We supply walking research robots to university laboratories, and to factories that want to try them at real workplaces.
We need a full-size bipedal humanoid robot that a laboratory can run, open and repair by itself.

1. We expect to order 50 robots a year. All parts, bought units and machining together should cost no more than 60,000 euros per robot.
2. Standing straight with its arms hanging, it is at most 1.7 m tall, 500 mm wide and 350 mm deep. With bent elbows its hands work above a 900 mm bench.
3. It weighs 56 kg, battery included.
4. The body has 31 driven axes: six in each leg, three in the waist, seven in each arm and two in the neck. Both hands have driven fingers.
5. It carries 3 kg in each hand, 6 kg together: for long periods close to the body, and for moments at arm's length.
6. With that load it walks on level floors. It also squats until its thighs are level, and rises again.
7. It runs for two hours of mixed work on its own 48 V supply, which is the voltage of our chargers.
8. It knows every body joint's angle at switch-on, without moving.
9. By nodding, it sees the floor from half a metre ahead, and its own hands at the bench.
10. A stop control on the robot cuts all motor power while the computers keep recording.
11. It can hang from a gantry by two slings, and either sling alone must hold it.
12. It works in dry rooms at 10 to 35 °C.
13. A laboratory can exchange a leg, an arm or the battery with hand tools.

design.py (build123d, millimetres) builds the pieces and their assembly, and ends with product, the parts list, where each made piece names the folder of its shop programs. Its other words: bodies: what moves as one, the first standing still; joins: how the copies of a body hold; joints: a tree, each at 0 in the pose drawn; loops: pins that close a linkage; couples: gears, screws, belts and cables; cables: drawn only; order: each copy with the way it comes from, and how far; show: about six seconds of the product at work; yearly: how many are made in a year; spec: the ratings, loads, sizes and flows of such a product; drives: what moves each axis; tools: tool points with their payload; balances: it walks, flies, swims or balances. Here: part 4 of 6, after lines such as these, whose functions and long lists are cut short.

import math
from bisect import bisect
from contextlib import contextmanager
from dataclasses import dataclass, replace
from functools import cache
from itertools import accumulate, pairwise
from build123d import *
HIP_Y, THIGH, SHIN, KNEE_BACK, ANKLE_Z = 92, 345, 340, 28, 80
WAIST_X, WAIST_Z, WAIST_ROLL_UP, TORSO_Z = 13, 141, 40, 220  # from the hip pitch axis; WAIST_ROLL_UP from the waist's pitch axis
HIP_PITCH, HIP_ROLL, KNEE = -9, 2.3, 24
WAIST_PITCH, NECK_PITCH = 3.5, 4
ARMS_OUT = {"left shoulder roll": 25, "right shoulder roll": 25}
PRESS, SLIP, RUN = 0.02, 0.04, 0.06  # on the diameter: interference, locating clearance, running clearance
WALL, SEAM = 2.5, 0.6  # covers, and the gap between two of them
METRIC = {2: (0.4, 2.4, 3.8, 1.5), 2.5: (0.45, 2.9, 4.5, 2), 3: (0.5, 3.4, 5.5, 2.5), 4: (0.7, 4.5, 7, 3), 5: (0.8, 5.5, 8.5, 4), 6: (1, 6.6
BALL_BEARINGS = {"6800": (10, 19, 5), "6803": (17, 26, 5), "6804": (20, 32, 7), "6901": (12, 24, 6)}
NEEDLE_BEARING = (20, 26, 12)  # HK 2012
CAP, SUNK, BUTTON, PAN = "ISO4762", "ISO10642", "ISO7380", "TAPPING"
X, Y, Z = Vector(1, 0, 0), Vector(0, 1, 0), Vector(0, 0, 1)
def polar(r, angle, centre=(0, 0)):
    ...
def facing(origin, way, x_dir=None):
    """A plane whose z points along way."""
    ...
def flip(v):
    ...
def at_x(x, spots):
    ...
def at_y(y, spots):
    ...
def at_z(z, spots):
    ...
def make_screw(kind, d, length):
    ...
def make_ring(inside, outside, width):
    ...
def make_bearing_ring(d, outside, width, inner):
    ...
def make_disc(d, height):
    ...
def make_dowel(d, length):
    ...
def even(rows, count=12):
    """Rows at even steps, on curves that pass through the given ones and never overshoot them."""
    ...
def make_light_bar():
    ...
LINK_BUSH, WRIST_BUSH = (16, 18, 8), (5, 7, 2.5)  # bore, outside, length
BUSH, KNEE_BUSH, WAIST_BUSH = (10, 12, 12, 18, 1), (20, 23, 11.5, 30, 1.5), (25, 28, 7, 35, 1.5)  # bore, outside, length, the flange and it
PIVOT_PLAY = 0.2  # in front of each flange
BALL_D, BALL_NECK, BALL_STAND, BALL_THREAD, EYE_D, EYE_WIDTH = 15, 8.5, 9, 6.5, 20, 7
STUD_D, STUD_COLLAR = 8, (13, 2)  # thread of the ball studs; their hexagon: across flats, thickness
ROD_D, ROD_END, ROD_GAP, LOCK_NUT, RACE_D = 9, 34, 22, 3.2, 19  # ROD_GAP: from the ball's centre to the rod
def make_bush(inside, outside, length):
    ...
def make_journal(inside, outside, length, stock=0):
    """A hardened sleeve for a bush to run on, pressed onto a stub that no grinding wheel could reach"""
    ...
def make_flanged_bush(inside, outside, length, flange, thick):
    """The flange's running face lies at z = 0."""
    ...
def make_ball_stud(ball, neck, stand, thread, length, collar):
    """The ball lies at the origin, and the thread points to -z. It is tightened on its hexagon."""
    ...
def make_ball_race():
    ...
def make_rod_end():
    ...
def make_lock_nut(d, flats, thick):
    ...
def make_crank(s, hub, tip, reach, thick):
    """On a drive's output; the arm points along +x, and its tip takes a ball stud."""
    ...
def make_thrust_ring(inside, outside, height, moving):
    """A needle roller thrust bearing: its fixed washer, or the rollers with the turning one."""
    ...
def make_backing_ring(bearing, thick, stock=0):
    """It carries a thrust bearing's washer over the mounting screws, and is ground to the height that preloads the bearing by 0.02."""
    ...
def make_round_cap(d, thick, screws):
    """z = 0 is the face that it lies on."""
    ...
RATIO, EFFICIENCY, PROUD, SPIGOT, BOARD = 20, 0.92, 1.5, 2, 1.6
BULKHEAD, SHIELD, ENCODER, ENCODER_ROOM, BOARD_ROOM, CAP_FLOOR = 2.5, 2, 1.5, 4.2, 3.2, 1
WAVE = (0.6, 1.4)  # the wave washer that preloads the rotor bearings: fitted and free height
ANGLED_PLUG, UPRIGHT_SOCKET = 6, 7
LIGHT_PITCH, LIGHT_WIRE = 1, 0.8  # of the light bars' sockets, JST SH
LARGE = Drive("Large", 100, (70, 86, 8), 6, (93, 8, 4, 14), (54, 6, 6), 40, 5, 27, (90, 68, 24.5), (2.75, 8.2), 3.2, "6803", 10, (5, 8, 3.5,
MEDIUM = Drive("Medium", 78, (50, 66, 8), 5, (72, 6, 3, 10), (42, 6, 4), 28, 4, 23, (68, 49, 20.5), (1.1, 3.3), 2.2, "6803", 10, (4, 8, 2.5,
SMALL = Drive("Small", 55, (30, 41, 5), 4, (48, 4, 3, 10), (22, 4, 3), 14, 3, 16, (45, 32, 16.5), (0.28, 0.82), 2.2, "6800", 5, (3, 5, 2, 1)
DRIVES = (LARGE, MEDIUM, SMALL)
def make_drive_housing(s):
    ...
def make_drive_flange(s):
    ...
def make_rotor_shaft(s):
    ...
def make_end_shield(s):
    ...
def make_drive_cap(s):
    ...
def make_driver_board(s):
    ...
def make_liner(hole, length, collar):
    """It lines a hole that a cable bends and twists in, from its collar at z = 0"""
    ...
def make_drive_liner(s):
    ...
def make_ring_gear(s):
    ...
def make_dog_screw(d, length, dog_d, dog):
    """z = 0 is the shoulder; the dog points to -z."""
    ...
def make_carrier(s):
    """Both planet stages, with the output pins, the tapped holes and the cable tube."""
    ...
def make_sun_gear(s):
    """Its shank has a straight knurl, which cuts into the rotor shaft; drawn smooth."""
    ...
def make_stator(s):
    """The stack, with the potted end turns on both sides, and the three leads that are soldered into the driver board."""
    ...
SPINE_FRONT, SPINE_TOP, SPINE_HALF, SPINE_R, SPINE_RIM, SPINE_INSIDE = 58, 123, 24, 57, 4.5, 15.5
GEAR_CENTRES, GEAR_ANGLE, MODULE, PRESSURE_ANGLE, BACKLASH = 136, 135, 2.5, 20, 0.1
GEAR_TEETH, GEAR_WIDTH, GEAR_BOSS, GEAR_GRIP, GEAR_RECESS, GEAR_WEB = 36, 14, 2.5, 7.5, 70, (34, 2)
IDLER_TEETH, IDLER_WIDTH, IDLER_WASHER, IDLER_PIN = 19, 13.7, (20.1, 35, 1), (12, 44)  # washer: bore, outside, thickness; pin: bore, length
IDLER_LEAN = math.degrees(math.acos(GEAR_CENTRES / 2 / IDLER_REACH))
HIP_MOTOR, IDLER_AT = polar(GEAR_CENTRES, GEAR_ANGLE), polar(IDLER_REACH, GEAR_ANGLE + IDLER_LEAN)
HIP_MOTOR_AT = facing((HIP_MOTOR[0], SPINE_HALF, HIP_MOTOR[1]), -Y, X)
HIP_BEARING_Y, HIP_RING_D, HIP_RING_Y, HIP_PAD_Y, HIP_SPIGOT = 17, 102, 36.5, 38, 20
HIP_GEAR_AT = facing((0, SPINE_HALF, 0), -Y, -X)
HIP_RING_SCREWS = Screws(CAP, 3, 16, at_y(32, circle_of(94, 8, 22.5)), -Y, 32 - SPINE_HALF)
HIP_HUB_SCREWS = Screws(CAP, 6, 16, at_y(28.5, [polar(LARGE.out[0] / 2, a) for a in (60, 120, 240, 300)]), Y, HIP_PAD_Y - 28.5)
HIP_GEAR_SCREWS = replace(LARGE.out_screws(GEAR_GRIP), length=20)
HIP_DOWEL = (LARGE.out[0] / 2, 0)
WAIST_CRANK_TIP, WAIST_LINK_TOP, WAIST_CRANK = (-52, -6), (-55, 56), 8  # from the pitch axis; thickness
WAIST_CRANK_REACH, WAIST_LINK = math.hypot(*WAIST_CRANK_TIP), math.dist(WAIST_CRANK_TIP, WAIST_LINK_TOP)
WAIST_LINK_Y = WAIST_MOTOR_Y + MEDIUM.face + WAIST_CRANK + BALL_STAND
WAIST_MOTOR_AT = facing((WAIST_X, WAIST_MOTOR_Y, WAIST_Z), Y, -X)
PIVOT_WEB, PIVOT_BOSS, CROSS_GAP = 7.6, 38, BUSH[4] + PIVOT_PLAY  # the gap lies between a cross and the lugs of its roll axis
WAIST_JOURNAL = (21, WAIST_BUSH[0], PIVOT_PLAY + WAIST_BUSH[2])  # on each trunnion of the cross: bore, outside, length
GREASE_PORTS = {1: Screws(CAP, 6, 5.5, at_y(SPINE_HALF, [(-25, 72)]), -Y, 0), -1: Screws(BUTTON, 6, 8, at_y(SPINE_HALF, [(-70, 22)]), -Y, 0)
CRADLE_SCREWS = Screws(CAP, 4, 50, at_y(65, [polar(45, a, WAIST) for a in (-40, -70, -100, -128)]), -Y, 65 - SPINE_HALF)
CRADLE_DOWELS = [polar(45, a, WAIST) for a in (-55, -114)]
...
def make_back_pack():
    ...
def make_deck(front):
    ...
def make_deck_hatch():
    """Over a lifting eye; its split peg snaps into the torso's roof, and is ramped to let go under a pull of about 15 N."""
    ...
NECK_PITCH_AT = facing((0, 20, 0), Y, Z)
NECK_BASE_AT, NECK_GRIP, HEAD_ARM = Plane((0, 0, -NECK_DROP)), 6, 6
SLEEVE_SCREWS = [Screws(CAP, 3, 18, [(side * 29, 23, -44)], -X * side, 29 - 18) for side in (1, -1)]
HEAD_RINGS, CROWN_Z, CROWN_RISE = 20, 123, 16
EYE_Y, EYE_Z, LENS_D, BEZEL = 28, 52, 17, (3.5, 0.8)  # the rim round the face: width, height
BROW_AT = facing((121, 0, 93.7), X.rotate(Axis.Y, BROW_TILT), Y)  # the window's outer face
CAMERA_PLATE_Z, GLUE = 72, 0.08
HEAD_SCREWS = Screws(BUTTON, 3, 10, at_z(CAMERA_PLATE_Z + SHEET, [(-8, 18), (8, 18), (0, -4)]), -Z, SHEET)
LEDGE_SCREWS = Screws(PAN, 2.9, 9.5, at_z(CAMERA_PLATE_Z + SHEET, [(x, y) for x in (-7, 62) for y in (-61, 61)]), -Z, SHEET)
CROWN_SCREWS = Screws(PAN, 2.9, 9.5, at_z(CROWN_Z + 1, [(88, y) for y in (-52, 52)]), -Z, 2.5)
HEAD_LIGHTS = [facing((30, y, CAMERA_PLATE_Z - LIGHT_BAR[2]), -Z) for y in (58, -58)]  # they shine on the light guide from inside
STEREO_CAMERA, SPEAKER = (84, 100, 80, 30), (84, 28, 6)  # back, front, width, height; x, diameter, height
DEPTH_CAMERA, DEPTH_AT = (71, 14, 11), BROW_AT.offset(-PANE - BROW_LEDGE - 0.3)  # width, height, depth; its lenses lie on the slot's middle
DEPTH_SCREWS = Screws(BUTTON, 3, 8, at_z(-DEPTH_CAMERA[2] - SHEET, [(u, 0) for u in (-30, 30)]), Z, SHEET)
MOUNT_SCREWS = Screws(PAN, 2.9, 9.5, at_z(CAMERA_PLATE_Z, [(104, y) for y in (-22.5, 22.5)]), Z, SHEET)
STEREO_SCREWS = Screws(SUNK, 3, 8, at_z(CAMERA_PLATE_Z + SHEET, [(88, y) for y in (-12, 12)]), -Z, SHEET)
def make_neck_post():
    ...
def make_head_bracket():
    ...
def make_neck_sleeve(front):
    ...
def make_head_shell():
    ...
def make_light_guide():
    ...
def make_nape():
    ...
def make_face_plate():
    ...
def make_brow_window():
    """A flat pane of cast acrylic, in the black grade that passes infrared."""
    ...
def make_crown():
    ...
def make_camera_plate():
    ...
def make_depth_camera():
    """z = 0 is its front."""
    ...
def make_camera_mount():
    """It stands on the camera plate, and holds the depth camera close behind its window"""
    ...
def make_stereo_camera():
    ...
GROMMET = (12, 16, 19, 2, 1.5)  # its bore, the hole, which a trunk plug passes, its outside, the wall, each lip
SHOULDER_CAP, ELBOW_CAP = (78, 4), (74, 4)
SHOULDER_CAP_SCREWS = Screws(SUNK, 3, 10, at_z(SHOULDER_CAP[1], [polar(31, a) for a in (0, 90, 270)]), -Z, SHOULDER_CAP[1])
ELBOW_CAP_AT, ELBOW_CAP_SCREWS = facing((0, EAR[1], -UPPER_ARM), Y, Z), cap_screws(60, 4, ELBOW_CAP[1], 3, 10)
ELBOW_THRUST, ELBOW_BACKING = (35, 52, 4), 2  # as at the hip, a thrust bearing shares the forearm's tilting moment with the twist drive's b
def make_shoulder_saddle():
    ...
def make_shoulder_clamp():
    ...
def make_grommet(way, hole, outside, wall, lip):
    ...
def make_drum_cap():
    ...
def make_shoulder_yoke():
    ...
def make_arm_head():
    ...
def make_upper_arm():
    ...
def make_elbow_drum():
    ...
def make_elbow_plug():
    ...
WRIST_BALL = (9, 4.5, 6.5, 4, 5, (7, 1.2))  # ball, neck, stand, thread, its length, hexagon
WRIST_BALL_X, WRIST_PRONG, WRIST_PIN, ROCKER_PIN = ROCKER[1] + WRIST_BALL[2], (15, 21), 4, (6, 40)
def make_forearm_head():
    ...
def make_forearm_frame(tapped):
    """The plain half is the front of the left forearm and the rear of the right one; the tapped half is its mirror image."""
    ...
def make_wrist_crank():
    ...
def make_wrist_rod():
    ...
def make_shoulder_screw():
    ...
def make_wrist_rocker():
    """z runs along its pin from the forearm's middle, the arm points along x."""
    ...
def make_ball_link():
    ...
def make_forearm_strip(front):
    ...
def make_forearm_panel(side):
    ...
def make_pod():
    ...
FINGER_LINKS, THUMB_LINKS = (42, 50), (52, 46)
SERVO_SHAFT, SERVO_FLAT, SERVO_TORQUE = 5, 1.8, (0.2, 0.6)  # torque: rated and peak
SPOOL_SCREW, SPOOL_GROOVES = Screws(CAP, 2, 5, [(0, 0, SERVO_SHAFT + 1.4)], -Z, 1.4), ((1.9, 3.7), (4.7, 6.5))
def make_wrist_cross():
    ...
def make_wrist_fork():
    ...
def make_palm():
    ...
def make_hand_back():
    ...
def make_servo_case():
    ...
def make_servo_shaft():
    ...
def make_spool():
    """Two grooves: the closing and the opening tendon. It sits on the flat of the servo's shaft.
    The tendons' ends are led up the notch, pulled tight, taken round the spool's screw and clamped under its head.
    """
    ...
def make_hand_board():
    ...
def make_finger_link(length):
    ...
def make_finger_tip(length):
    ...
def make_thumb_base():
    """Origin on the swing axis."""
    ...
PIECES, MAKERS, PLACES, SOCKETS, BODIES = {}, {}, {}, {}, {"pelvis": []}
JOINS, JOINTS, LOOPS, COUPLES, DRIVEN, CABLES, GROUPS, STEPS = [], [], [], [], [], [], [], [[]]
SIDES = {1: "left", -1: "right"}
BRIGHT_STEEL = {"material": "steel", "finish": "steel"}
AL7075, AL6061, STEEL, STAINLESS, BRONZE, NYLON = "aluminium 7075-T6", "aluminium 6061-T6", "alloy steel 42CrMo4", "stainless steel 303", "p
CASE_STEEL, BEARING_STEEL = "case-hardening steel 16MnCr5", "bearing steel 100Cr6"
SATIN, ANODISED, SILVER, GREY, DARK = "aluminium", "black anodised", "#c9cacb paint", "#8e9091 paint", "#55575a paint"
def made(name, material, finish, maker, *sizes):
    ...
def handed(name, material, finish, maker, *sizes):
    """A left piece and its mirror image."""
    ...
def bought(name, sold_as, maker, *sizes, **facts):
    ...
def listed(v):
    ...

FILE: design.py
@dataclass(frozen=True)
class Link:
    """A rigid body and its frame. Points, ways and planes are given for the left side, and mirrored on the right."""

    name: str
    frame: Location
    side: int = 1

    def local(self, v):
        return Vector(v) if self.side > 0 else flip(Vector(v))

    def point(self, p):
        return listed((self.frame * Pos(self.local(p))).position)

    def way(self, v):
        return listed((Rot(self.frame.orientation) * Pos(self.local(v).normalized())).position)

    def axis(self, v):
        """A turning axis: the same angle gives the mirrored move on the other side."""
        return self.way(Vector(v) * self.side)

    def place(self, plane, even="y"):
        """even: the axis of the piece's own along which it is symmetric."""
        x, z = (self.local(v) * (self.side if even == name else 1) for v, name in ((plane.x_dir, "x"), (plane.z_dir, "z")))
        return self.frame * Plane(self.local(plane.origin), x, z).location

    def copy(self, name, plane=Plane.XY, even="y"):
        name = name if name in PIECES else f"{name} {SIDES[self.side]}"
        PLACES.setdefault(name, []).append(self.place(plane, even))
        BODIES.setdefault(self.name, []).append(f"{name}-{len(PLACES[name])}")
        return BODIES[self.name][-1]

    def step(self, names, way=None, travel=None):
        STEPS[-1].append({"put": names, **({"from": self.way(way), "travel": travel} if way is not None else {})})

    def put(self, name, way=None, travel=None, plane=Plane.XY, even="y", **joins):
        """Adds a copy, which comes from way; joins name what it is pressed into or glued to."""
        copy = self.copy(name, plane, even)
        self.step([copy], way, travel)
        JOINS.extend([copy, other, how] for how, others in joins.items() for other in ([others] if isinstance(others, str) else others))
        return copy

    def screw(self, screws, travel=None):
        name = f"Screw {screws.name}".replace(".", ",")
        if name not in PIECES:
            bought(name, screws.name, make_screw, screws.kind, screws.d, screws.length)
        self.step([self.copy(name, plane) for plane in screws.planes], -screws.way, travel or screws.length + 25)

    def body(self, name):
        """Another body with the same frame."""
        return replace(self, name=name)

    def hinge(self, name, child, at, axis, travel=None, angle=0, **more):
        """Hangs a new link on this one; travel is the range from standing straight, and angle the stance."""
        joint = {"name": name, "type": "hinge", "on": self.name, "moves": child, "at": self.point(at), "axis": self.axis(axis), **more}
        JOINTS.append({**joint, "range": [round(end - angle, 2) for end in travel]} if travel else joint)
        turn = Location((0, 0, 0), self.local(axis) * self.side, angle)
        return Link(child, self.frame * Pos(self.local(at)) * turn, self.side)


@contextmanager
def group(name, link, way=None, travel=None):
    """What is put inside is built aside, and then comes in as one from way."""
    STEPS.append([])
    yield
    GROUPS.append({"group": name, "steps": STEPS.pop()})
    link.step([f"@{name}"], way, travel)


def bearing(name, outer, outer_plane, seat, inner, inner_plane, shaft, way, travel):
    """Both rings of a bearing, each on its own link; way is the outer link's."""
    rings = outer.copy(f"{name} outer ring", outer_plane), inner.copy(f"{name} inner ring", inner_plane)
    outer.step(list(rings), way, travel)
    JOINS.extend([ring, other, "press"] for ring, other in zip(rings, (seat, shaft)) if other)
    return rings


def thrust_bearing(name, case, out, plane, backing):
    """It is laid on the plate that a drive is mounted under, round the drive's output."""
    case.put(f"{name} backing ring", plane.z_dir, 15, plane)
    case.step([link.copy(f"{name} thrust {part}", plane.offset(backing)) for link, part in ((case, "washer"), (out, "rollers"))], plane.z_dir, 15)


def cable(d, finish, *way, bend=None, aside=Vector()):
    """way: links, each followed by the corners that it carries, which are shifted aside. The corners are rounded."""
    corners = []
    for item in way:
        if isinstance(item, Link):
            link = item
        else:
            corners.append((link.name, Vector(link.point(Vector(item) + aside))))
    runs = [b - a for (_, a), (_, b) in zip(corners, corners[1:])]
    wants = [0, *((bend or 3.5 * d) * math.tan(math.radians(a.get_angle(b)) / 2) for a, b in zip(runs, runs[1:])), 0]
    shares = [1, *(min(1, (run.length - 0.2) / (a + b + 1e-9)) for run, a, b in zip(runs, wants, wants[1:])), 1]
    through = []
    for k, run in enumerate(runs):
        ahead = run.normalized()
        for n, sign in ((k, 1), (k + 1, -1)):
            spot = corners[n][1] + ahead * sign * wants[n] * min(shares[n : n + 2])
            if not through or (spot - Vector(through[-1][1])).length > 0.5:
                through.append([corners[n][0], listed(spot), listed(ahead)])
    CABLES.append({"d": d, "finish": finish, "through": through})


def seen_from(link, other, plane):
    """A plane of the other link, in this link's frame."""
    moved = Plane(link.frame.inverse() * other.place(plane))
    return Plane(link.local(moved.origin), link.local(moved.x_dir), link.local(moved.z_dir))


def male(d, start, end):
    return {"male": True, "d": d, "pitch": METRIC[d][0], "from": list(start), "to": list(end)}


def female(*patterns):
    depth = lambda s: s.length + 1.5 * METRIC[s.d][0]
    return [{"male": False, "d": s.d, "pitch": METRIC[s.d][0], "from": listed(Vector(p) + s.way * s.grip), "to": listed(Vector(p) + s.way * depth(s))} for s in patterns for p in s.points]


for number, sizes in BALL_BEARINGS.items():
    for ring in ("outer", "inner"):
        if number == "6901":  # each ankle bearing takes 1.7 kN at full torque, more than one with a cage bears
            bought(f"Bearing {number} {ring} ring", "sealed full-complement ball bearing {} x {} x {}, 2.3 kN static".format(*sizes), make_bearing_ring, *sizes, ring == "inner", **BRIGHT_STEEL)
        else:
            bought(f"Bearing {number} {ring} ring", f"BEARING {number}", make_bearing_ring, *sizes, ring == "inner")

for s in DRIVES:
    roller, ring_gear, carrier, winding, magnets = s.grams
    made(f"{s.name} drive housing", AL7075, ANODISED, make_drive_housing, s)
    made(f"{s.name} output flange", AL7075, SATIN, make_drive_flange, s)
    made(f"{s.name} rotor shaft", AL7075, SATIN, make_rotor_shaft, s)
    made(f"{s.name} end shield", AL6061, ANODISED, make_end_shield, s)
    made(f"{s.name} drive cap", AL6061, ANODISED, make_drive_cap, s)
    made(f"{s.name} driver board", "FR4", "green", make_driver_board, s)
    made(f"{s.name} upright driver board", "FR4", "green", make_driver_board, s)
    made(f"{s.name} drive liner", NYLON, "black plastic", make_drive_liner, s)
    for ring, share in (("outer", 0.6), ("inner", 0.4)):
        bought(f"{s.name} roller bearing {ring} ring", "sealed crossed roller bearing {} x {} x {}".format(*s.roller), make_bearing_ring, *s.roller, ring == "inner", material="steel", finish="steel", grams=round(share * roller))
    reducer = f"hollow two-stage planetary reducer set {s.ring_d} mm, {RATIO}:1, {s.peak} N m peak"
    bought(f"{s.name} ring gear", reducer, make_ring_gear, s, **BRIGHT_STEEL, grams=ring_gear)
    bought(f"{s.name} planet carrier", reducer, make_carrier, s, **BRIGHT_STEEL, grams=carrier, threads=female(s.carrier_screws))
    bought(f"{s.name} sun gear", reducer, make_sun_gear, s, **BRIGHT_STEEL)
    bought(f"{s.name} dog screw", "dog point set screw ISO 4028, M{} x {}".format(*s.dog), make_dog_screw, *s.dog, **BRIGHT_STEEL, threads=[male(s.dog[0], (0, 0, 0), (0, 0, s.dog[1] - s.dog[3]))])
    motor = f"frameless brushless motor {s.stator[0]} x {s.stator[2]}, stack {s.stack[1] - s.stack[0]} long, 48 V, {s.torque[0]} N m rated, {s.torque[1]} N m peak"
    wave = f"wave spring washer for a {s.ball_d} mm bearing seat, {WAVE[1]} mm free, {WAVE[0]} mm fitted, {s.ball_d + 5} N"
    bought(f"{s.name} wave washer", wave, make_ring, s.ball_d - 4.5, s.ball_d - 0.3, WAVE[0], material="spring steel", finish="steel")
    bought(f"{s.name} stator", motor, make_stator, s, material="steel", finish="copper", grams=winding)
    bought(f"{s.name} magnet ring", motor, make_ring, s.hub_d, s.stator[1] - 1, s.stack[1] - s.stack[0], material="steel", finish="nickel", grams=magnets)
    bought(f"{s.name} rotor encoder ring", f"magnetic encoder ring {s.journal} x {s.journal + 7}, bonded NdFeB, four sine poles on its face", make_ring, s.journal + 0.06, s.journal + 7, ENCODER, material="steel", finish="black plastic")
    bought(f"{s.name} output encoder ring", f"magnetic encoder ring {s.tube + 1.2} x {s.journal}, sintered NdFeB, two poles across its diameter", make_ring, s.tube + 1.24, s.journal, ENCODER, material="steel", finish="black plastic")


def drive(s, name, case, plane, out, joint, way=None, travel=None, sockets=None, lined=False, upright=False, angled=()):
    """Builds a drive on the bench: its housing is part of case, at plane, and its flange of out, which turns on joint.

    lined: cables run through it. upright: its plugs go on from behind, and their leads leave toward the axis.
    angled: the side sockets whose plugs turn the lead backward.
    """
    n, ahead = s.name, plane.z_dir
    turning = Plane(seen_from(out, case, plane).origin, plane.x_dir, ahead)
    plane = Plane(plane.origin, sockets or plane.x_dir, ahead)
    _, depth, height = s.plug
    ends = [(-depth / 2, UPRIGHT_SOCKET + ANGLED_PLUG / 2) if upright else ((depth + ANGLED_PLUG) / 2, height) if k in angled else (depth / 2, height / 2 + 0.6) for k in range(2)]
    trunk = [plane.from_local_coords((x + u, y, s.board_z - BOARD - h)) for (x, y), (u, h) in zip(s.sockets, ends)]
    SOCKETS[name] = [*trunk, [plane.from_local_coords((s.light_socket[0], k * LIGHT_PITCH / 2, -s.length)) for k in (1, -1)]]
    rotor = case.body(f"{name} rotor")
    case.hinge(rotor.name, rotor.name, plane.origin, ahead)
    with group(f"{name} drive", case, way, travel):
        housing = case.put(f"{n} drive housing", plane=plane)
        stator = case.put(f"{n} stator", -ahead, 30, plane, glue=housing)
        with group(f"{name} rotor", case, -ahead, 40):
            shaft = rotor.put(f"{n} rotor shaft", plane=plane)
            magnets = rotor.put(f"{n} magnet ring", ahead, 30, plane.offset(s.stack[0]), glue=shaft)
            for z, side in ((s.front_ball, ahead), (s.rear_ball, -ahead)):  # pressed on the shaft; the outer rings slide into their seats
                bearing(f"Bearing {s.ball}", case, plane.offset(z), None, rotor, plane.offset(z), shaft, side, 15)
        with group(f"{name} end shield", case, -ahead, 20):
            case.put(f"{n} end shield", plane=plane)
            case.put(f"{n} wave washer", ahead, 15, plane.offset(s.rear_ball - WAVE[0]))
        rotor.put(f"{n} rotor encoder ring", -ahead, 10, plane.offset(s.encoder_z), glue=shaft)
        ring, carrier, sun = case.copy(f"{n} ring gear", plane), out.copy(f"{n} planet carrier", turning), rotor.copy(f"{n} sun gear", plane)
        case.step([ring, carrier, sun], ahead, s.length + 5)
        JOINS.extend([[ring, housing, "press"], [sun, shaft, "press"]])
        for dog in s.dogs:
            seat = Plane(plane.location * dog.location)
            case.put(f"{n} dog screw", seat.z_dir, 15, seat)
        _, inner = bearing(f"{n} roller bearing", case, plane.offset(s.seat), housing, out, turning.offset(s.seat), None, ahead, 25)
        flange = out.put(f"{n} output flange", ahead, 25, turning, press=[inner, carrier])
        out.put(f"{n} output encoder ring", -ahead, 10, turning.offset(s.board_z + 0.5), glue=carrier)
        case.put(f"{n} upright driver board" if upright else f"{n} driver board", -ahead, 10, Plane(plane.offset(s.board_z).origin, plane.x_dir, -ahead))
        cap = case.put(f"{n} drive cap", -ahead, 10, plane)
        case.screw(s.rear_screws.on(plane))
        if lined:
            out.put(f"{n} drive liner", ahead, 10, turning.offset(s.face + SPIGOT), glue=flange)
            case.put(f"{n} drive liner", -ahead, 10, Plane(plane.offset(-s.length).origin, plane.x_dir, -ahead), glue=cap)
    hinge = next(j for j in JOINTS if j["name"] == joint)
    along = Vector(hinge["axis"]).dot(Vector(case.axis(ahead))) * (1 if hinge["on"] == case.name else -1)
    COUPLES.append({"follows": rotor.name, "drive": joint, "ratio": RATIO * round(along), "between": [sun, carrier], "unit": True})
    return [stator, magnets]


def driven(joint, s, motor, speed, limit=None):
    """limit: the peak torque that the driver is set to, where the joint bears less than the drive gives."""
    DRIVEN.append({"joint": joint, "by": motor, "rated": s.rated, "peak": limit or s.peak, "speed": speed})


def driven_in_pair(joints, s, motors, speed, gains, limits):
    """Two drives work two joints through rods: turning together one, and against each other the other.

    gains: each joint's torque over one drive's; limits: the peak torques that the drivers are set to.
    """
    for joint, other, motor, gain, limit in zip(joints, joints[::-1], motors, gains, limits):
        DRIVEN.append({"joint": joint, "by": motor, "rated": round(gain * s.rated), "peak": limit, "speed": speed, "with": other})

# ---------------------------------------------------------------- The list of pieces
for name, material, finish, maker, *sizes in (
    ("Pelvis half left", AL7075, SATIN, make_pelvis_half, 1),
    ("Pelvis half right", AL7075, SATIN, make_pelvis_half, -1),
    ("Hip bearing ring", AL7075, SATIN, make_hip_ring),
    ("Hip hub", AL7075, SATIN, make_hip_hub),
    ("Hip gear", CASE_STEEL, "steel", make_hip_gear),
    ("Hip idler", CASE_STEEL, "steel", make_idler),
    ("Idler pin", CASE_STEEL, "steel", make_idler_pin),
    ("Waist cross", STEEL, "blackened steel", make_waist_cross),
    ("Waist journal", BEARING_STEEL, "steel", make_journal, *WAIST_JOURNAL),
    ("Waist plate", AL7075, SATIN, make_waist_plate),
    ("Waist tab", AL7075, SATIN, make_waist_tab),
    ("Waist crank", AL7075, SATIN, make_crank, MEDIUM, 58, 20, WAIST_CRANK_REACH, WAIST_CRANK),
    ("Waist link", AL7075, SATIN, make_waist_link),
    ("Hip housing", AL7075, SATIN, make_hip_housing),
    ("Hip lid", AL7075, SATIN, make_hip_lid),
    ("Hip liner", NYLON, "black plastic", make_liner, 13, 10.5, 17),
    ("Hip cap", AL6061, SATIN, make_round_cap, *YOKE_CAP, YOKE_CAP_SCREWS),
    ("Hip backing ring", STEEL, "steel", make_backing_ring, HIP_THRUST, HIP_BACKING),
    ("Knee crank", STEEL, "blackened steel", make_knee_crank),
    ("Crank journal", BEARING_STEEL, "steel", make_journal, *CRANK_JOURNAL),
    ("Knee link", STEEL, "blackened steel", make_knee_link),
    ("Link keeper", STEEL, "steel", make_round_cap, *KEEPER, KEEPER_SCREW),
    ("Knee lever pin", CASE_STEEL, "steel", make_lever_pin),
    ("Knee pin", CASE_STEEL, "steel", make_knee_pin),
    ("Knee cap", AL6061, SATIN, make_knee_cap),
    ("Ankle crank", AL7075, SATIN, make_crank, MEDIUM, 54, 18, ANKLE_CRANK, ANKLE_CRANK_THICK),
    ("Long push rod", STAINLESS, "steel", make_push_rod, 0),
    ("Short push rod", STAINLESS, "steel", make_push_rod, 1),
    ("Rod head", AL7075, SATIN, make_rod_head),
    ("Rod plate", AL6061, SATIN, make_rod_plate),
    ("Ankle fork", AL7075, SATIN, make_ankle_fork),
    ("Ankle trunnion", AL7075, SATIN, make_trunnion),
    ("Ankle cross", AL7075, ANODISED, make_ankle_cross),
    ("Ankle block", AL7075, SATIN, make_ankle_block),
    ("Heel bar", STEEL, "blackened steel", make_heel_bar),
    ("Foot plate", AL7075, SATIN, make_foot_plate),
    ("Sole", "rubber NR", "#4d4e4c rubber", make_sole),
    ("Foot cover", NYLON, GREY, make_foot_cover),
    ("Torso floor", AL6061, SATIN, make_torso_floor),
    ("Torso shelf", AL6061, SATIN, make_torso_shelf),
    ("Torso roof", AL6061, SATIN, make_torso_roof),
    ("Shoulder cup", AL6061, SATIN, make_shoulder_cup),
    ("Front bulkhead", AL6061, SATIN, make_front_bulkhead),
    ("Rear bulkhead", AL6061, SATIN, make_rear_bulkhead),
    ("Power board", "FR4", "green", make_power_board),
    ("Chest panel", NYLON, SILVER, make_chest_panel),
    ("Vent band", NYLON, GREY, make_vent_band),
    ("Back pack", NYLON, GREY, make_back_pack),
    ("Front deck", NYLON, GREY, make_deck, True),
    ("Rear deck", NYLON, GREY, make_deck, False),
    ("Neck post", AL6061, SATIN, make_neck_post),
    ("Head bracket", AL6061, SATIN, make_head_bracket),
    ("Front neck sleeve", NYLON, DARK, make_neck_sleeve, True),
    ("Rear neck sleeve", NYLON, DARK, make_neck_sleeve, False),
    ("Head shell", NYLON, GREY, make_head_shell),
    ("Light guide", "PA12", "#e4ebf7 plastic", make_light_guide),
    ("Nape", NYLON, GREY, make_nape),
    ("Face plate", NYLON, SILVER, make_face_plate),
    ("Brow window", "acrylic", "#17181a plastic", make_brow_window),
    ("Camera mount", NYLON, "black plastic", make_camera_mount),
    ("Crown", NYLON, GREY, make_crown),
    ("Camera plate", AL6061, SATIN, make_camera_plate),
    ("Shoulder clamp", AL6061, SATIN, make_shoulder_clamp),
    ("Shoulder rear cap", AL6061, SATIN, make_drum_cap),
    ("Shoulder cap", AL6061, SATIN, make_round_cap, *SHOULDER_CAP, SHOULDER_CAP_SCREWS),
    ("Arm head", AL6061, SATIN, make_arm_head),
    ("Elbow cap", AL6061, SATIN, make_round_cap, *ELBOW_CAP, ELBOW_CAP_SCREWS),
    ("Elbow plug", NYLON, GREY, make_elbow_plug),
    ("Elbow backing ring", STEEL, "steel", make_backing_ring, ELBOW_THRUST, ELBOW_BACKING),
    ("Forearm head", AL6061, SATIN, make_forearm_head),
    ("Forearm frame plain", AL6061, SATIN, make_forearm_frame, False),
    ("Forearm frame tapped", AL6061, SATIN, make_forearm_frame, True),
    ("Wrist crank", AL7075, SATIN, make_wrist_crank),
    ("Wrist rod", "stainless steel 304", "steel", make_wrist_rod),
    ("Wrist bush", BRONZE, "bronze", make_bush, *WRIST_BUSH),
    ("Wrist rocker", BRONZE, "nickel", make_wrist_rocker),
    ("Wrist cross", BRONZE, "nickel", make_wrist_cross),
    ("Finger link", NYLON, GREY, make_finger_link, FINGER_LINKS[0]),
    ("Finger tip", NYLON, GREY, make_finger_tip, FINGER_LINKS[1]),
    ("Thumb link", NYLON, GREY, make_finger_link, THUMB_LINKS[0]),
    ("Thumb tip", NYLON, GREY, make_finger_tip, THUMB_LINKS[1]),
    ("Thumb base", NYLON, GREY, make_thumb_base),
    ("Tendon spool", AL7075, SATIN, make_spool),
):
    made(name, material, finish, maker, *sizes)

for row in (
    ("Rump cover", NYLON, DARK, make_rump_cover),
    ("Waist cradle", AL7075, SATIN, make_waist_cradle),
    ("Hip yoke", AL7075, SATIN, make_hip_yoke),
    ("Hip yoke arm", AL7075, SATIN, make_yoke_arm),
    ("Thigh head", AL7075, SATIN, make_thigh_head),
    ("Thigh frame", AL7075, SATIN, make_thigh_frame),
    ("Knee cheek", AL7075, SATIN, make_knee_cheek),
    ("Thigh cover", NYLON, SILVER, make_thigh_cover),
    ("Thigh inner cover", NYLON, SILVER, make_thigh_inner_cover),
    ("Thigh rear cover", NYLON, GREY, make_thigh_rear_cover),
    ("Shin frame", AL7075, SATIN, make_shin_frame),
    ("Shin cover", NYLON, SILVER, make_shin_cover),
    ("Shin trim", NYLON, GREY, make_shin_trim),
    ("Calf cover", NYLON, SILVER, make_calf_cover),
    ("Torso side", AL6061, SATIN, make_torso_side),
    ("Torso side cover", NYLON, SILVER, make_torso_side_cover),
    ("Deck hatch", NYLON, GREY, make_deck_hatch),
    ("Shoulder saddle", AL6061, SATIN, make_shoulder_saddle),
    ("Shoulder yoke", AL6061, SATIN, make_shoulder_yoke),
    ("Upper arm", AL6061, SATIN, make_upper_arm),
    ("Elbow drum", AL6061, SATIN, make_elbow_drum),
    ("Forearm front cover", NYLON, SILVER, make_forearm_strip, True),
    ("Forearm rear cover", NYLON, SILVER, make_forearm_strip, False),
    ("Forearm outer panel", NYLON, DARK, make_forearm_panel, 1),
    ("Forearm inner panel", NYLON, DARK, make_forearm_panel, -1),
    ("Pod", NYLON, GREY, make_pod),
    ("Wrist fork", AL7075, SATIN, make_wrist_fork),
    ("Palm", NYLON, GREY, make_palm),
    ("Hand back", NYLON, GREY, make_hand_back),
):
    handed(*row)


STUD_THREAD = [male(STUD_D, (0, 0, -BALL_STAND), (0, 0, -BALL_STAND - BALL_THREAD))]
ROD_END_NAME, BALL_JOINT_NAME, BALL_LINK_NAME = "rod end M6 with hardened ball stud M8", "spherical joint 19 mm with hardened ball stud M8", "double ball link 42 mm with hardened ball studs M4"
SERVO_NAME = f"steel-geared micro servo 8.4 V, {SERVO_TORQUE[1]} N m, 300 degrees, with position sensor"
bought("Rod end", ROD_END_NAME, make_rod_end, **BRIGHT_STEEL, threads=[male(6, (14, 0, 0), (ROD_END, 0, 0))])
bought("Rod end stud", ROD_END_NAME, make_ball_stud, BALL_D, BALL_NECK, BALL_STAND, STUD_D, BALL_THREAD, STUD_COLLAR, **BRIGHT_STEEL, threads=STUD_THREAD)
bought("Ball race", BALL_JOINT_NAME, make_ball_race, **BRIGHT_STEEL)
bought("Ball stud", BALL_JOINT_NAME, make_ball_stud, BALL_D, BALL_NECK, BALL_STAND, STUD_D, BALL_THREAD, STUD_COLLAR, **BRIGHT_STEEL, threads=STUD_THREAD)
bought("Wrist ball link", BALL_LINK_NAME, make_ball_link, **BRIGHT_STEEL)
bought("Wrist ball stud", BALL_LINK_NAME, make_ball_stud, *WRIST_BALL, **BRIGHT_STEEL, threads=[male(WRIST_BALL[3], (0, 0, -WRIST_BALL[2]), (0, 0, -WRIST_BALL[2] - WRIST_BALL[4]))])
bought("Rocker pin", "hardened dowel pin ISO 8734, {} x {}".format(*ROCKER_PIN), make_dowel, *ROCKER_PIN, **BRIGHT_STEEL)
bought("Rod stud", f"threaded stud DIN 976, M6 x {ROD_STUD}", make_dowel, 6, ROD_STUD, **BRIGHT_STEEL, threads=[male(6, (0, 0, 0), (0, 0, ROD_STUD))])
bought("Lock nut", "ISO4035 M6", make_lock_nut, 6, 10, LOCK_NUT)
bought("Shoulder screw", "hardened low-head shoulder screw 5 x 2.9, M3", make_shoulder_screw, **BRIGHT_STEEL, threads=[male(3, (0, 0, 0), (0, 0, -3.8))])
bought("Needle bearing", "drawn cup needle roller bearing HK 2012, 20 x 26 x 12", make_ring, NEEDLE_BEARING[0] + SLIP, *NEEDLE_BEARING[1:], **BRIGHT_STEEL, grams=12)
bought("Grease nipple", "grease nipple DIN 71412 A, M6 x 1", make_grease_nipple, **BRIGHT_STEEL, threads=[male(6, (0, 0, 0), (0, 0, -GREASE_PORTS[1].length))])
bought("Idler washer", "hardened thrust washer AS 2035, 20 x 35 x 1", make_ring, *IDLER_WASHER, **BRIGHT_STEEL)
bought("Link bush", "self-lubricating wrapped bush {} x {} x {}, steel back, PTFE lining, 250 MPa static".format(*LINK_BUSH), make_bush, *LINK_BUSH, material="steel", finish="bronze")
for name, sizes in (("Pivot bush", BUSH), ("Knee bush", KNEE_BUSH), ("Waist bush", WAIST_BUSH)):
    bought(name, "self-lubricating wrapped flanged bush {} x {} x {}, flange {} x {}, steel back, PTFE lining, 250 MPa static".format(*sizes), make_flanged_bush, *sizes, material="steel", finish="bronze")
for place, sizes, grams in (("Hip", HIP_THRUST, (18, 58)), ("Elbow", ELBOW_THRUST, (9, 25))):
    for part, weight in zip(("washer", "rollers"), grams):
        bought(f"{place} thrust {part}", "needle roller thrust bearing AXK with its two washers, {} x {} x {}".format(*sizes), make_thrust_ring, *sizes, part == "rollers", **BRIGHT_STEEL, grams=weight)
bought("Leg socket", "keyed and latched panel socket, two power contacts 30 A and two CAN contacts", make_leg_socket, material="PA6", finish="black plastic", grams=3)
bought("Grommet", f"split rubber grommet for a {GROMMET[1]} mm hole in {GROMMET[3]} mm sheet", make_grommet, *GROMMET, material="rubber", finish="black rubber")
bought("Light bar", "LED light bar 3.3 V 0.2 W with diffuser", make_light_bar, material="PC", finish="#b9c4ee plastic")
bought("Battery", "lithium-ion battery 48 V 17 Ah, 13S4P, in a rigid case, with protection board, thermistor, 100 A fuse, keyed plug, switch input and charge input", make_battery, material="cells", finish="black plastic", grams=4700, threads=female(BATTERY_SCREWS))
bought("Computer", "mini PC 19 V 45 W with CAN FD card and wireless LAN", make_box, COMPUTER, FRONT_BOX_SCREWS[0], 8, material="aluminium", finish=ANODISED, grams=600, threads=female(FRONT_BOX_SCREWS[0]))
bought("GPU module", "embedded GPU module 19 V 25 W with heat sink", make_box, GPU, FRONT_BOX_SCREWS[1], 7, material="aluminium", finish=ANODISED, grams=280, threads=female(FRONT_BOX_SCREWS[1]))
bought("Contactor", "DC contactor 60 V 100 A, coil 48 V with 0.5 s on-delay", make_box, CONTACTOR, REAR_BOX_SCREWS[0], material="PA6", finish="black plastic", grams=130, threads=female(REAR_BOX_SCREWS[0]))
bought("Converter", "isolated DC converter 48 V to 19 V, 150 W", make_box, CONVERTER, REAR_BOX_SCREWS[1], material="aluminium", finish="aluminium", grams=90, threads=female(REAR_BOX_SCREWS[1]))
bought("Fan", "fan 40 x 15, 19 V 2 W", make_fan, material="PBT", finish="black plastic", grams=18)
bought("IMU", "six-axis IMU module 5 V", make_imu, material="aluminium", finish="#b3261e paint", grams=10)
bought("Board spacer", f"nylon spacer M3 x {STANDOFF}", make_ring, 3.2, 6, STANDOFF, material="PA6", finish="white plastic")
bought("Lifting eye", "eye bolt DIN 580 M8, working load 140 kg", make_lifting_eye, **BRIGHT_STEEL, threads=[male(8, (0, 0, 0), (0, 0, -EYE_BOLT[4]))])
PANEL_THREAD = [{"male": True, "d": 16, "pitch": 1, "from": [0, 0, 0], "to": [0, 0, -9]}]
bought("Stop button", "emergency stop switch 16 mm, two normally closed contacts", make_stop_button, material="PA6", finish="#c0281e plastic", threads=PANEL_THREAD)
bought("Power switch", "latching push switch 16 mm", make_panel_fitting, False, material="aluminium", finish="aluminium", threads=PANEL_THREAD)
bought("Charge socket", "keyed two-pole panel socket 16 mm, 60 V 10 A", make_panel_fitting, True, material="PA6", finish="black plastic", threads=PANEL_THREAD)
bought("Panel nut", "panel nut M16 x 1", make_lock_nut, 16, 19, 3, **BRIGHT_STEEL, threads=[{"male": False, "d": 16, "pitch": 1, "from": [0, 0, 0], "to": [0, 0, 3]}])
bought("Depth camera", "infrared depth camera module 71 x 14 x 11, 50 mm base, 87 x 58 degrees, USB 5 V", make_depth_camera, material="aluminium", finish="black plastic", grams=25, threads=female(DEPTH_SCREWS))
bought("Stereo camera", "stereo camera module, 56 mm base, USB 5 V", make_stereo_camera, material="ABS", finish="black plastic", grams=45, threads=female(STEREO_SCREWS))
bought("Eye glass", "tinted cover glass 17 x 2", make_disc, LENS_D - 0.06, 2, material="glass", finish="black glass")
bought("Speaker", "loudspeaker 28 mm, 8 ohm 2 W", make_disc, *SPEAKER[1:], material="steel", finish="black plastic", grams=8)
bought("Microphone", "microphone capsule 9.7 x 5", make_disc, 9.7, 5, material="aluminium", finish="aluminium")
bought("Servo case", SERVO_NAME, make_servo_case, material="aluminium", finish="black plastic", grams=18)
bought("Servo shaft", SERVO_NAME, make_servo_shaft, **BRIGHT_STEEL, threads=female(SPOOL_SCREW))
bought("Hand controller", "six-channel servo controller, CAN, 48 V to 8.4 V 5 A", make_hand_board, material="FR4", finish="green", grams=5)


def dowel(link, d, length, origin, way, hard=False, **joins):
    """A pin that lies from origin along way, and is driven in from that side. hard: a bush runs on it."""
    name = f"Pin {d}x{length}"
    if hard:
        bought(name, f"hardened and ground dowel pin ISO 8734, {d} x {length}", make_dowel, d, length, **BRIGHT_STEEL)
    else:
        bought(name, f"ISO2338 {d}x{length}", make_dowel, d, length)
    return link.put(name, way, length + 15, facing(origin, way), **joins)


def rod_between(name, first, start, second, end, across):
    """A link with a ball at each end, lying along x."""
    a, b = Vector(first.point(start)), Vector(second.point(end))
    run, normal = (b - a).normalized(), Vector(first.way(across))
    JOINTS.append({"name": name, "type": "ball", "on": first.name, "moves": name, "at": listed(a), "axis": listed(run)})
    LOOPS.append({"between": [name, second.name], "at": listed(b), "axis": listed(run), "type": "ball"})
    return Link(name, Plane(a, run, normal - run * normal.dot(run)).location), (b - a).length


def moved(plane, by):
    return Plane(plane.origin + Vector(by), plane.x_dir, plane.z_dir)


# ---------------------------------------------------------------- Pelvis and waist
IDLER_TOOTH = meshing(-HIP_PITCH, GEAR_ANGLE + IDLER_LEAN, GEAR_TEETH, IDLER_TEETH)
MOTOR_TOOTH = meshing(IDLER_TOOTH, GEAR_ANGLE - IDLER_LEAN, IDLER_TEETH, GEAR_TEETH)


def build_pelvis_half(pelvis, hip, side):
    """Returns the half, and what the idler must mesh with."""
    gear = pelvis.hinge(f"{side} hip motor gear", f"{side} hip motor gear", (HIP_MOTOR[0], 0, HIP_MOTOR[1]), Y, angle=-MOTOR_TOOTH)
    on_axis = lambda y: facing((0, y, 0), Y)
    half, port = pelvis.put("Pelvis half"), GREASE_PORTS[pelvis.side]
    pelvis.put("Grease nipple", Y, 20, port.planes[0]) if pelvis.side > 0 else pelvis.screw(port)
    _, inner = bearing("Large roller bearing", pelvis, on_axis(HIP_BEARING_Y), half, hip, on_axis(HIP_BEARING_Y - HIP_Y), None, Y, 20)
    pelvis.put("Hip bearing ring", Y, 20, on_axis(0))
    pelvis.screw(HIP_RING_SCREWS)
    middle = replace(hip, frame=hip.frame * Pos(hip.local((0, -HIP_Y, 0))))
    with group(f"{side} hip housing", hip, Y, 45):
        hip.put("Hip housing", even="z")
        hub = middle.put("Hip hub", -Y, 15, even="z", press=inner)
        middle.screw(HIP_HUB_SCREWS)
        dowel(middle, LARGE.pin, 26, (HIP_DOWEL[0], HIP_BEARING_Y + 23.5, 0), -Y, press=hub)
    motor = drive(LARGE, f"{side} hip pitch", pelvis, HIP_MOTOR_AT, gear, gear.name, Y, 30, Z)
    driven(f"{side} hip pitch", LARGE, motor, 600)
    pelvis.screw(LARGE.mount_screws.on(HIP_MOTOR_AT))
    wheel = middle.put("Hip gear", -Y, 25, HIP_GEAR_AT)
    middle.screw(HIP_GEAR_SCREWS.on(HIP_GEAR_AT))
    plane = moved(HIP_MOTOR_AT, (-HIP_MOTOR[0], 0, -HIP_MOTOR[1]))
    driver = gear.put("Hip gear", -Y, 25, plane)
    gear.screw(LARGE.out_screws(GEAR_GRIP).on(plane))
    pelvis.put("Waist bush", -Y, 15, facing((WAIST_X, PIVOT_WEB / 2 + PIVOT_PLAY, WAIST_Z), Y), press=half)
    for spot in at_y(SPINE_HALF - 8, CRADLE_DOWELS):
        dowel(pelvis, 5, 16, spot, Y, press=half)
    return half, (wheel, driver)


def build_idler(pelvis, side, way):
    """It is pushed along the idler pin from way."""
    idler = pelvis.hinge(f"{side} hip idler", f"{side} hip idler", (IDLER_AT[0], 0, IDLER_AT[1]), Y, angle=-IDLER_TOOTH)
    with group(idler.name, pelvis, way, 45):
        wheel = idler.put("Hip idler", plane=facing(Y * (SPINE_INSIDE - IDLER_WASHER[2] / 2 - IDLER_WIDTH) / 2, Y))
        idler.put("Needle bearing", Y, 20, facing(Y * (SPINE_INSIDE - IDLER_WASHER[2] / 2 - NEEDLE_BEARING[2]) / 2, Y), press=wheel)
    return wheel


def build_idler_washer(pelvis, y):
    pelvis.put("Idler washer", -Y, 45, facing(*at_y(y - IDLER_WASHER[2] / 2, [IDLER_AT]), Y))


def couple_hip_gears(side, idler, wheel, driver):
    COUPLES.append({"follows": f"{side} hip idler", "drive": f"{side} hip pitch", "ratio": -GEAR_TEETH / IDLER_TEETH, "between": [idler, wheel]})
    COUPLES.append({"follows": f"{side} hip motor gear", "drive": f"{side} hip idler", "ratio": -IDLER_TEETH / GEAR_TEETH, "between": [driver, idler]})


def build_waist_drive(pelvis, side):
    angle = WAIST_PITCH - math.degrees(math.atan2(-WAIST_CRANK_TIP[1], -WAIST_CRANK_TIP[0]))
    crank = pelvis.hinge(f"{side} waist crank", f"{side} waist crank", (WAIST_X, 0, WAIST_Z), Y, angle=angle)
    plane = moved(WAIST_MOTOR_AT, (-WAIST_X, 0, -WAIST_Z))
    with group(f"{side} waist cradle", pelvis, Y, 80):
        pelvis.put("Waist cradle")
        motor = drive(MEDIUM, f"{side} waist", pelvis, WAIST_MOTOR_AT, crank, crank.name, -Y, 65, angled=(1,))
        pelvis.screw(MEDIUM.mount_screws.on(WAIST_MOTOR_AT))
    pelvis.screw(CRADLE_SCREWS)
    crank.put("Waist crank", Y, 20, plane)
    crank.screw(MEDIUM.out_screws(WAIST_CRANK).on(plane))
    return crank, motor


def build_waist_link(crank, plate, side):
    low, high = (-WAIST_CRANK_REACH, WAIST_LINK_Y, 0), (WAIST_LINK_TOP[0], WAIST_LINK_Y, WAIST_LINK_TOP[1] - WAIST_ROLL_UP)
    link, length = rod_between(f"{side} waist link", crank, low, plate, high, Y)
    with group(link.name, crank, Y, 25):
        bar = link.put("Waist link")
        for x, end, at in ((0, crank, low), (length, plate, high)):
            race = link.copy("Ball race", Plane((x, 0, 0)))
            link.step([race, end.copy("Ball stud", facing(at, Y))], Z, 25)
            JOINS.append([race, bar, "press"])


# ---------------------------------------------------------------- Leg
def build_foot(cross, foot):
    block = foot.put("Ankle block")
    with group(f"{foot.name} plate", foot, -Z, 90):
        plate = foot.put("Foot plate")
        foot.put("Foot cover", Z, 20)
        foot.screw(TOE_SCREWS)
    foot.screw(FOOT_SCREWS)
    foot.screw(HEEL_SCREWS)
    foot.put("Sole", -Z, 15, glue=plate)
    foot.put("Heel bar", Y, 60, facing((-ANKLE_CRANK, 0, 0), Y), press=block)
    with group(cross.name, foot, Z, 40):
        hub = cross.put("Ankle cross")
        cross.put("Pivot bush", X, 20, facing((FRONT_LUG[0] - PIVOT_PLAY, 0, 0), -X), press=hub)
        cross.put("Pivot bush", -X, 20, facing((REAR_LUG[1] + PIVOT_PLAY, 0, 0), X), press=hub)
    dowel(foot, BUSH[0], 60, (FRONT_LUG[1] - 60, 0, 0), X, hard=True, press=block)
    return hub


def build_push_rod(name, k, crank, foot):
    way = Y * (1 - 2 * k)
    top, heel = ankle_ball(k) - Vector(ANKLE_MOTORS_AT[k].origin.X, 0, ANKLE_MOTORS_AT[k].origin.Z), Vector(-ANKLE_CRANK, 0, 0) + way * HEEL_Y
    rod, length = rod_between(name, crank, top, foot, heel, way)
    ends = (0, X, crank, top), (length, -X, foot, heel)
    with group(name, foot, way, 30):
        rod.put(("Long push rod", "Short push rod")[k], plane=facing((ROD_START[k], 0, 0), X))
        for x, run, end, at in ends[k:]:
            rod.put("Lock nut", -run, 10, facing(X * x + run * (ROD_GAP - LOCK_NUT), run))
            rod.step([rod.copy("Rod end", Plane((x, 0, 0), run, Z)), end.copy("Rod end stud", facing(at, way))], -run, 25)
        if k:
            build_rod_head(rod, crank, facing(top, way))


def build_rod_head(rod, crank, ball):
    foot = ROD_HEAD[2]
    rod.put("Rod stud", -X, 20, facing((foot - (ROD_STUD - ROD_NECK) / 2, 0, 0), X))
    rod.put("Lock nut", -X, 25, facing((foot, 0, 0), X))
    head, race = rod.put("Rod head", -X, 20), rod.copy("Ball race")
    rod.step([race, crank.copy("Ball stud", ball)], Z, 25)
    JOINS.append([race, head, "press"])
    rod.put("Rod plate", Z, 15)
    rod.screw(ROD_PLATE_SCREWS)


def ankle_crank_angle(shin, foot, k):
    centre = Vector(ANKLE_MOTORS_AT[k].origin.X, 0, ANKLE_MOTORS_AT[k].origin.Z)
    heel = Vector(foot.point((-ANKLE_CRANK, HEEL_Y * (1 - 2 * k), 0)))
    low, high = -60, 30
    for _ in range(40):
        angle = (low + high) / 2
        ball = Vector(shin.point(centre + (ankle_ball(k) - centre).rotate(Axis.Y, angle)))
        low, high = (angle, high) if (ball - heel).length < rod_centres(k) else (low, angle)
    return centre, angle

def build_shin(shin, cross, foot, side):
    frame, cranks, motors = shin.put("Shin frame"), [], []
    with group(f"{side} ankle fork", shin, -Z, 20):
        fork = shin.put("Ankle fork")
        for origin in at_z(SHIN_FOOT[2] - 6, FORK_DOWELS):
            dowel(shin, 4, 12, origin, Z, press=fork)
    shin.screw(FORK_SCREWS)
    for k, (place, plane) in enumerate(zip(("outer", "inner"), ANKLE_MOTORS_AT)):
        centre, angle = ankle_crank_angle(shin, foot, k)
        crank = shin.hinge(f"{side} {place} ankle crank", f"{side} {place} ankle crank", centre, Y, angle=angle)
        motors.append(drive(MEDIUM, f"{side} {place} ankle", shin, plane, crank, crank.name, -plane.z_dir, 70, X))
        shin.screw(MEDIUM.mount_screws.on(plane))
        crank.put("Ankle crank", plane.z_dir, 20, moved(plane, -centre))
        crank.screw(MEDIUM.out_screws(ANKLE_CRANK_THICK).on(moved(plane, -centre)))
        cranks.append(crank)
    driven_in_pair((f"{side} ankle pitch", f"{side} ankle roll"), MEDIUM, motors, 600, (2, 2), (100, 60))
    cover = shin.put("Shin cover", X, 90)
    for screws in SHIN_COVER_SCREWS + SHIN_TIP_SCREWS:
        shin.screw(screws)
    shin.put("Light bar", SHIN_LIGHT.z_dir, 10, SHIN_LIGHT, glue=cover)
    shin.put("Shin trim", X, 90)
    shin.screw(TRIM_SCREWS)
    width, inner_rings = BALL_BEARINGS["6901"][2], []
    with group(foot.name, shin, -Z, 50):
        hub = build_foot(cross, foot)
        for way in (Y, -Y):
            seat = facing(way * (PRONG[0] - 0.6 - width), way)
            inner_rings.append(bearing("Bearing 6901", cross, seat, hub, shin, seen_from(shin, cross, seat), None, way, 15)[1])
    for plane, ring in zip(TRUNNIONS_AT, inner_rings):
        shin.put("Ankle trunnion", plane.z_dir, 25, plane, press=ring)
        shin.screw(TRUNNION_SCREWS.on(plane))
    for k, place in enumerate(("outer", "inner")):
        build_push_rod(f"{side} {place} ankle rod", k, cranks[k], foot)
    shin.put("Calf cover", -X, 70)
    shin.screw(CALF_SCREWS)
    return frame


def build_knee(thigh, shin, cross, foot, side):
    centre, lever = Vector(KNEE_MOTOR[0], 0, KNEE_MOTOR[1]), Vector(KNEE_LEVER[0], 0, KNEE_LEVER[1])
    down = Vector(KNEE_AT[0], 0, KNEE_AT[1]) - centre
    crank = thigh.hinge(f"{side} knee crank", f"{side} knee crank", centre, Y, angle=KNEE - KNEE_CRANK_ANGLE)
    link = crank.hinge(f"{side} knee link", f"{side} knee link", (KNEE_CRANK, 0, 0), Y, angle=KNEE_CRANK_ANGLE - KNEE)
    LOOPS.append({"between": [link.name, shin.name], "at": shin.point(lever), "axis": shin.axis(Y)})
    frame = thigh.put("Thigh frame")
    bush = lambda way, seat: thigh.put("Knee bush", -way, 15, facing(Vector(KNEE_AT[0], 0, KNEE_AT[1]) + way * (KNEE_HUB[1] + PIVOT_PLAY), way), press=seat)
    bush(-Y, frame)
    dowel(thigh, 8, 20, (CHEEK_DOWEL[0], THIGH_WEB + LARGE.plate - 10, CHEEK_DOWEL[1]), Y, press=frame)
    driven(f"{side} knee", LARGE, drive(LARGE, f"{side} knee", thigh, KNEE_MOTOR_AT, crank, crank.name, -Y, 80), 700)
    thigh.screw(LARGE.mount_screws.on(KNEE_MOTOR_AT))
    with group(f"{side} knee crank arm", crank, Y, 20):
        arm = crank.put("Knee crank", plane=moved(KNEE_MOTOR_AT, -centre))
        crank.put("Crank journal", Y, 15, facing((KNEE_CRANK, KNEE_LINK_Y, 0), Y), press=arm)
    crank.screw(LARGE.out_screws(KNEE_CRANK_THICK).on(moved(KNEE_MOTOR_AT, -centre)))
    with group(shin.name, thigh, Y, 110):
        shin_frame = build_shin(shin, cross, foot, side)
        shin.put("Knee pin", Y, 100, facing((0, 0, 0), Y), press=shin_frame)
    middle = Y * (KNEE_LINK_Y + LINK_PLAY + KNEE_LINK / 2)
    with group(link.name, link, Y, 20):
        bar = link.put("Knee link", plane=Plane(down + middle, -down, Y), even="z")
        for end in (down, Vector()):
            link.put("Link bush", Y, 15, facing(end + middle - Y * KNEE_LINK / 2, Y), press=bar)
    shin.put("Knee lever pin", Y, 35, facing(lever + Y * KNEE_LINK_Y, Y), press=shin_frame)
    for end, plane in ((crank, facing((KNEE_CRANK, KNEE_LINK_Y + KNEE_LINK + 2 * LINK_PLAY, 0), Y)), (shin, facing(lever + Y * KNEE_LEVER_Y, -Y))):
        end.put("Link keeper", plane.z_dir, 10, plane)
        end.screw(KEEPER_SCREW.on(plane), 25)
    with group(f"{side} knee cheek", thigh, Y, 30):
        cheek = thigh.put("Knee cheek")
        bush(Y, cheek)
        thigh.put("Needle bearing", -Y, 15, facing(centre + Y * CRANK_BEARING_Y, Y), press=cheek)
    thigh.screw(CHEEK_SCREWS)


def build_leg(hip, side):
    yoke = hip.hinge(f"{side} hip roll", f"{side} hip yoke", (0, 0, 0), X, (-20, 90), HIP_ROLL)
    thigh = yoke.hinge(f"{side} hip yaw", f"{side} thigh", (0, 0, 0), Z, (-60, 60), after=ARMS_OUT)
    shin = thigh.hinge(f"{side} knee", f"{side} shin", (KNEE_AT[0], 0, KNEE_AT[1]), Y, (0, 130), KNEE)
    tilt = Vector(replace(shin, side=1).way(Z)), Vector(replace(shin, side=1).way(X))
    pitch = math.degrees(math.atan2(tilt[1].Z, tilt[0].Z))
    cross = shin.hinge(f"{side} ankle pitch", f"{side} ankle cross", (ANKLE_AT[0], 0, ANKLE_AT[1]), Y, (-40, 40), pitch)
    foot = cross.hinge(f"{side} ankle roll", f"{side} foot", (0, 0, 0), X, (-20, 20), -math.degrees(math.asin(cross.way(Y)[2])))
    driven(f"{side} hip roll", LARGE, drive(LARGE, f"{side} hip roll", hip, HIP_ROLL_AT, yoke, f"{side} hip roll", -X, 100, upright=True), 600)
    hip.screw(LARGE.mount_screws.on(HIP_ROLL_AT))
    lid = hip.put("Hip lid", -X, 20, HIP_LID_AT)
    hip.screw(HIP_LID_SCREWS.on(HIP_LID_AT))
    with group(f"{side} leg", yoke, X, 160):
        build_knee(thigh, shin, cross, foot, side)
        with group(f"{side} thigh head", thigh, Z, 60):
            thigh.put("Thigh head")
            driven(f"{side} hip yaw", MEDIUM, drive(MEDIUM, f"{side} hip yaw", thigh, HIP_YAW_AT, yoke, f"{side} hip yaw", -Z, 30, Vector(polar(1, -60))), 600)
            thigh.screw(MEDIUM.mount_screws.on(HIP_YAW_AT))
            thigh.put("Leg socket", Z, 20, LEG_SOCKET_AT)
            thigh.screw(LEG_SOCKET_SCREWS.on(LEG_SOCKET_AT))
        thigh.screw(THIGH_HEAD_SCREWS)
        thigh.put("Thigh inner cover", -Y, 30)
        thigh.screw(THIGH_INNER_SCREWS)
        cover = thigh.put("Thigh cover", X, 130)
        thigh.put("Thigh rear cover", -X, 30)
        for screws in (THIGH_OUTER_SCREWS, THIGH_FRONT_SCREWS, THIGH_CORNER_SCREWS, THIGH_REAR_SCREWS):
            thigh.screw(screws)
        thigh.put("Light bar", THIGH_LIGHT.z_dir, 10, THIGH_LIGHT, glue=cover)
        for plane in KNEE_CAPS_AT:
            thigh.put("Knee cap", plane.z_dir, 20, plane)
            thigh.screw(KNEE_CAP_SCREWS.on(plane))
        thrust_bearing("Hip", thigh, yoke, HIP_YAW_AT.offset(MEDIUM.plate), HIP_BACKING)
        yoke.put("Hip yoke", Z, 20)
        yoke.screw(MEDIUM.out_screws(HIP_YAW_GRIP).on(HIP_YAW_AT))
    yoke.screw(LARGE.out_screws(HIP_ROLL_GRIP, CAP).on(HIP_ROLL_AT))
    yoke.put("Hip cap", X, 15, YOKE_CAP_AT)
    yoke.screw(YOKE_CAP_SCREWS.on(YOKE_CAP_AT))
    with group(f"{side} hip yoke arm", yoke, -X, 25):
        arm = yoke.put("Hip yoke arm")
        seat = facing((YOKE_BACK - 0.5, 0, 0), -X)
        bearing("Bearing 6804", yoke, seat, arm, hip, seat, lid, X, 15)
    yoke.screw(YOKE_ARM_SCREWS)
    hip.put("Hip liner", -X, 20, seat.offset(BALL_BEARINGS["6804"][2]), glue=lid)
    return thigh, shin, foot


# ---------------------------------------------------------------- Torso and head
def build_torso_frame(plate, torso, neck):
    flanks = [replace(torso, side=side) for side in SIDES]
    floor = torso.put("Torso floor")
    for flank in flanks:
        for spot in at_y(FRAME_Y[0] - FLOOR_DOWEL[1] / 2, FLOOR_DOWELS):
            dowel(flank, *FLOOR_DOWEL, spot, Y, press=floor)
    driven("waist yaw", MEDIUM, drive(MEDIUM, "waist yaw", torso, TORSO_YAW_AT, plate, "waist yaw", Z, 30, -X, lined=True), 400)
    torso.screw(MEDIUM.mount_screws.on(TORSO_YAW_AT))
    torso.put("IMU", Z, 20)
    torso.screw(IMU_SCREWS)
    flanks[0].put("Torso side", Y, 20)
    flanks[0].screw(FLOOR_SCREWS)
    torso.put("Torso shelf", -Y, 180)
    with group("torso roof", torso, -Y, 190):
        roof = torso.put("Torso roof")
        driven("neck yaw", SMALL, drive(SMALL, "neck yaw", torso, NECK_YAW_AT, neck, "neck yaw", -Z, 25, lined=True), 300)
        torso.screw(SMALL.mount_screws.on(NECK_YAW_AT))
        for flank in flanks:
            flank.put("Lifting eye", Z, 25, Plane(LIFTING_EYE))
            dowel(flank, *ROOF_DOWEL, *at_y(FRAME_Y[1] - ROOF_DOWEL[1], [ROOF_DOWEL_AT]), Y, press=roof)
    flanks[0].screw(SIDE_SCREWS)
    flanks[1].put("Torso side", Y, 20)
    flanks[1].screw(SIDE_SCREWS)
    flanks[1].screw(FLOOR_SCREWS)
    with group("power supply", torso, -X, 30):
        torso.put("Rear bulkhead")
        for name, screws in zip(("Contactor", "Converter"), REAR_BOX_SCREWS):
            torso.put(name, -X, 15)
            torso.screw(screws)
        back = FRAME_X[0] - SHEET
        torso.step([torso.copy("Board spacer", facing(p, -X)) for p in at_x(back, POWER_BOARD_SPOTS)], -X, 45)
        torso.put("Power board", -X, 40, Plane((back - STANDOFF, 0, POWER_BOARD[2]), -Y, -X))
        torso.screw(POWER_BOARD_SCREWS)
    torso.screw(both(REAR_SHEET_SCREWS))
    torso.put("Vent band", -Z, 200)
    for flank in flanks:
        flank.screw(BAND_SCREWS)
        flank.screw(BAND_FRONT_SCREWS)
    plate.put("Waist plate", -Z, 30)
    plate.screw(MEDIUM.out_screws(WAIST_PLATE[1] - WAIST_PLATE[0]).on(WAIST_YAW_AT))
    build_waist_tab(plate, 0)
    return roof


def build_waist_tab(plate, k):
    plane = TABS_AT[k]
    with group(f"waist tab {k + 1}", plate, plane.z_dir, 30):
        tab = plate.put("Waist tab", plane=plane)
        dowel(plate, BUSH[0], 20, plane.offset(TAB - 1.5).origin, -plane.z_dir, hard=True, press=tab)
    plate.screw(TAB_SCREWS.on(plane))


def build_neck(neck, head):
    neck.put("Neck post", Z, 40)
    neck.screw(SMALL.out_screws(NECK_GRIP, CAP).on(NECK_BASE_AT))
    driven("neck pitch", SMALL, drive(SMALL, "neck pitch", neck, NECK_PITCH_AT, head, "neck pitch", -Y, 30), 300)
    neck.screw(SMALL.mount_screws.on(NECK_PITCH_AT))
    head.put("Head bracket", Y, 50)
    head.screw(SMALL.out_screws(HEAD_ARM).on(NECK_PITCH_AT))
    for name, screws in zip(("Front neck sleeve", "Rear neck sleeve"), SLEEVE_SCREWS):
        neck.put(name, -screws.way, 60)
        neck.screw(screws)


def build_head(head):
    with group("head", head, Z, 130):
        shell = head.put("Head shell")
        guide = head.put("Light guide", -Z, 110, glue=shell)
        head.put("Nape", -Z - X, 80, glue=guide)
        face = head.put("Face plate", X, 50, glue=shell)
        head.put("Brow window", BROW_AT.z_dir, 30, BROW_AT, glue=shell)
        for y in (EYE_Y, -EYE_Y):
            head.put("Eye glass", X, 15, facing((112.4, y, EYE_Z), X), glue=face)
        with group("cameras", head, Z, 95):
            plate = head.put("Camera plate")
            with group("depth camera", head, Z, 15):
                head.put("Camera mount")
                head.put("Depth camera", DEPTH_AT.z_dir, 15, DEPTH_AT)
                head.screw(DEPTH_SCREWS.on(DEPTH_AT))
            head.screw(MOUNT_SCREWS)
            head.put("Stereo camera", -Z, 15)
            head.screw(STEREO_SCREWS)
            head.put("Microphone", Z, 35, Plane((48, 58, CAMERA_PLATE_Z + SHEET)), glue=plate)
            for plane in HEAD_LIGHTS:
                head.put("Light bar", -Z, 10, plane, glue=plate)
        head.screw(LEDGE_SCREWS)
    head.screw(HEAD_SCREWS, 70)
    with group("crown", head, Z, 20):
        crown = head.put("Crown")
        head.put("Speaker", -Z, 20, Plane((SPEAKER[0], 0, CROWN_Z + 3 - SPEAKER[2])), glue=crown)
    head.screw(CROWN_SCREWS)


def build_torso_covers(torso, roof):
    flanks = [replace(torso, side=side) for side in SIDES]
    for name, screws in zip(("Front deck", "Rear deck"), DECK_SCREWS):
        torso.put(name, Z, 220)
        for flank in flanks:
            flank.screw(screws)
    for flank in flanks:
        flank.put("Deck hatch", Z, 50, snap=roof)
        flank.put("Torso side cover", Y, 130)
        flank.screw(SIDE_COVER_SCREWS)
    with group("back pack", torso, -X, 80):
        torso.put("Back pack")
        for name, plane in (("Stop button", STOP_AT), ("Power switch", SWITCH_AT), ("Charge socket", CHARGE_AT)):
            torso.put(name, -X, 30, plane)
            torso.put("Panel nut", X, 30, plane.offset(-WALL - 3))
    torso.screw(PACK_SCREWS, 70)


def build_chest(torso):
    """The last steps, and the first to be undone for a new battery."""
    STEPS[-1].append({"put": [torso.copy("Battery")], "path": [[round(c * far, 3) for c in torso.way(way)] for way, far in ((Z, BATTERY_LIFT), (X, 170))]})
    for side in SIDES:
        flank = replace(torso, side=side)
        flank.put("Fan", Z, 20, Plane((FAN[2], FAN[3], SHELF[1]), X, Z))
        flank.screw(FAN_SCREWS)
    with group("computers", torso, X, 60):
        torso.put("Front bulkhead")
        for name, screws in zip(("Computer", "GPU module"), FRONT_BOX_SCREWS):
            torso.put(name, X, 15)
            torso.screw(screws)
    torso.screw(both(FRONT_SHEET_SCREWS))
    torso.screw(BATTERY_SCREWS)
    torso.put("Chest panel", X, 60)
    torso.screw(both(CHEST_SCREWS))
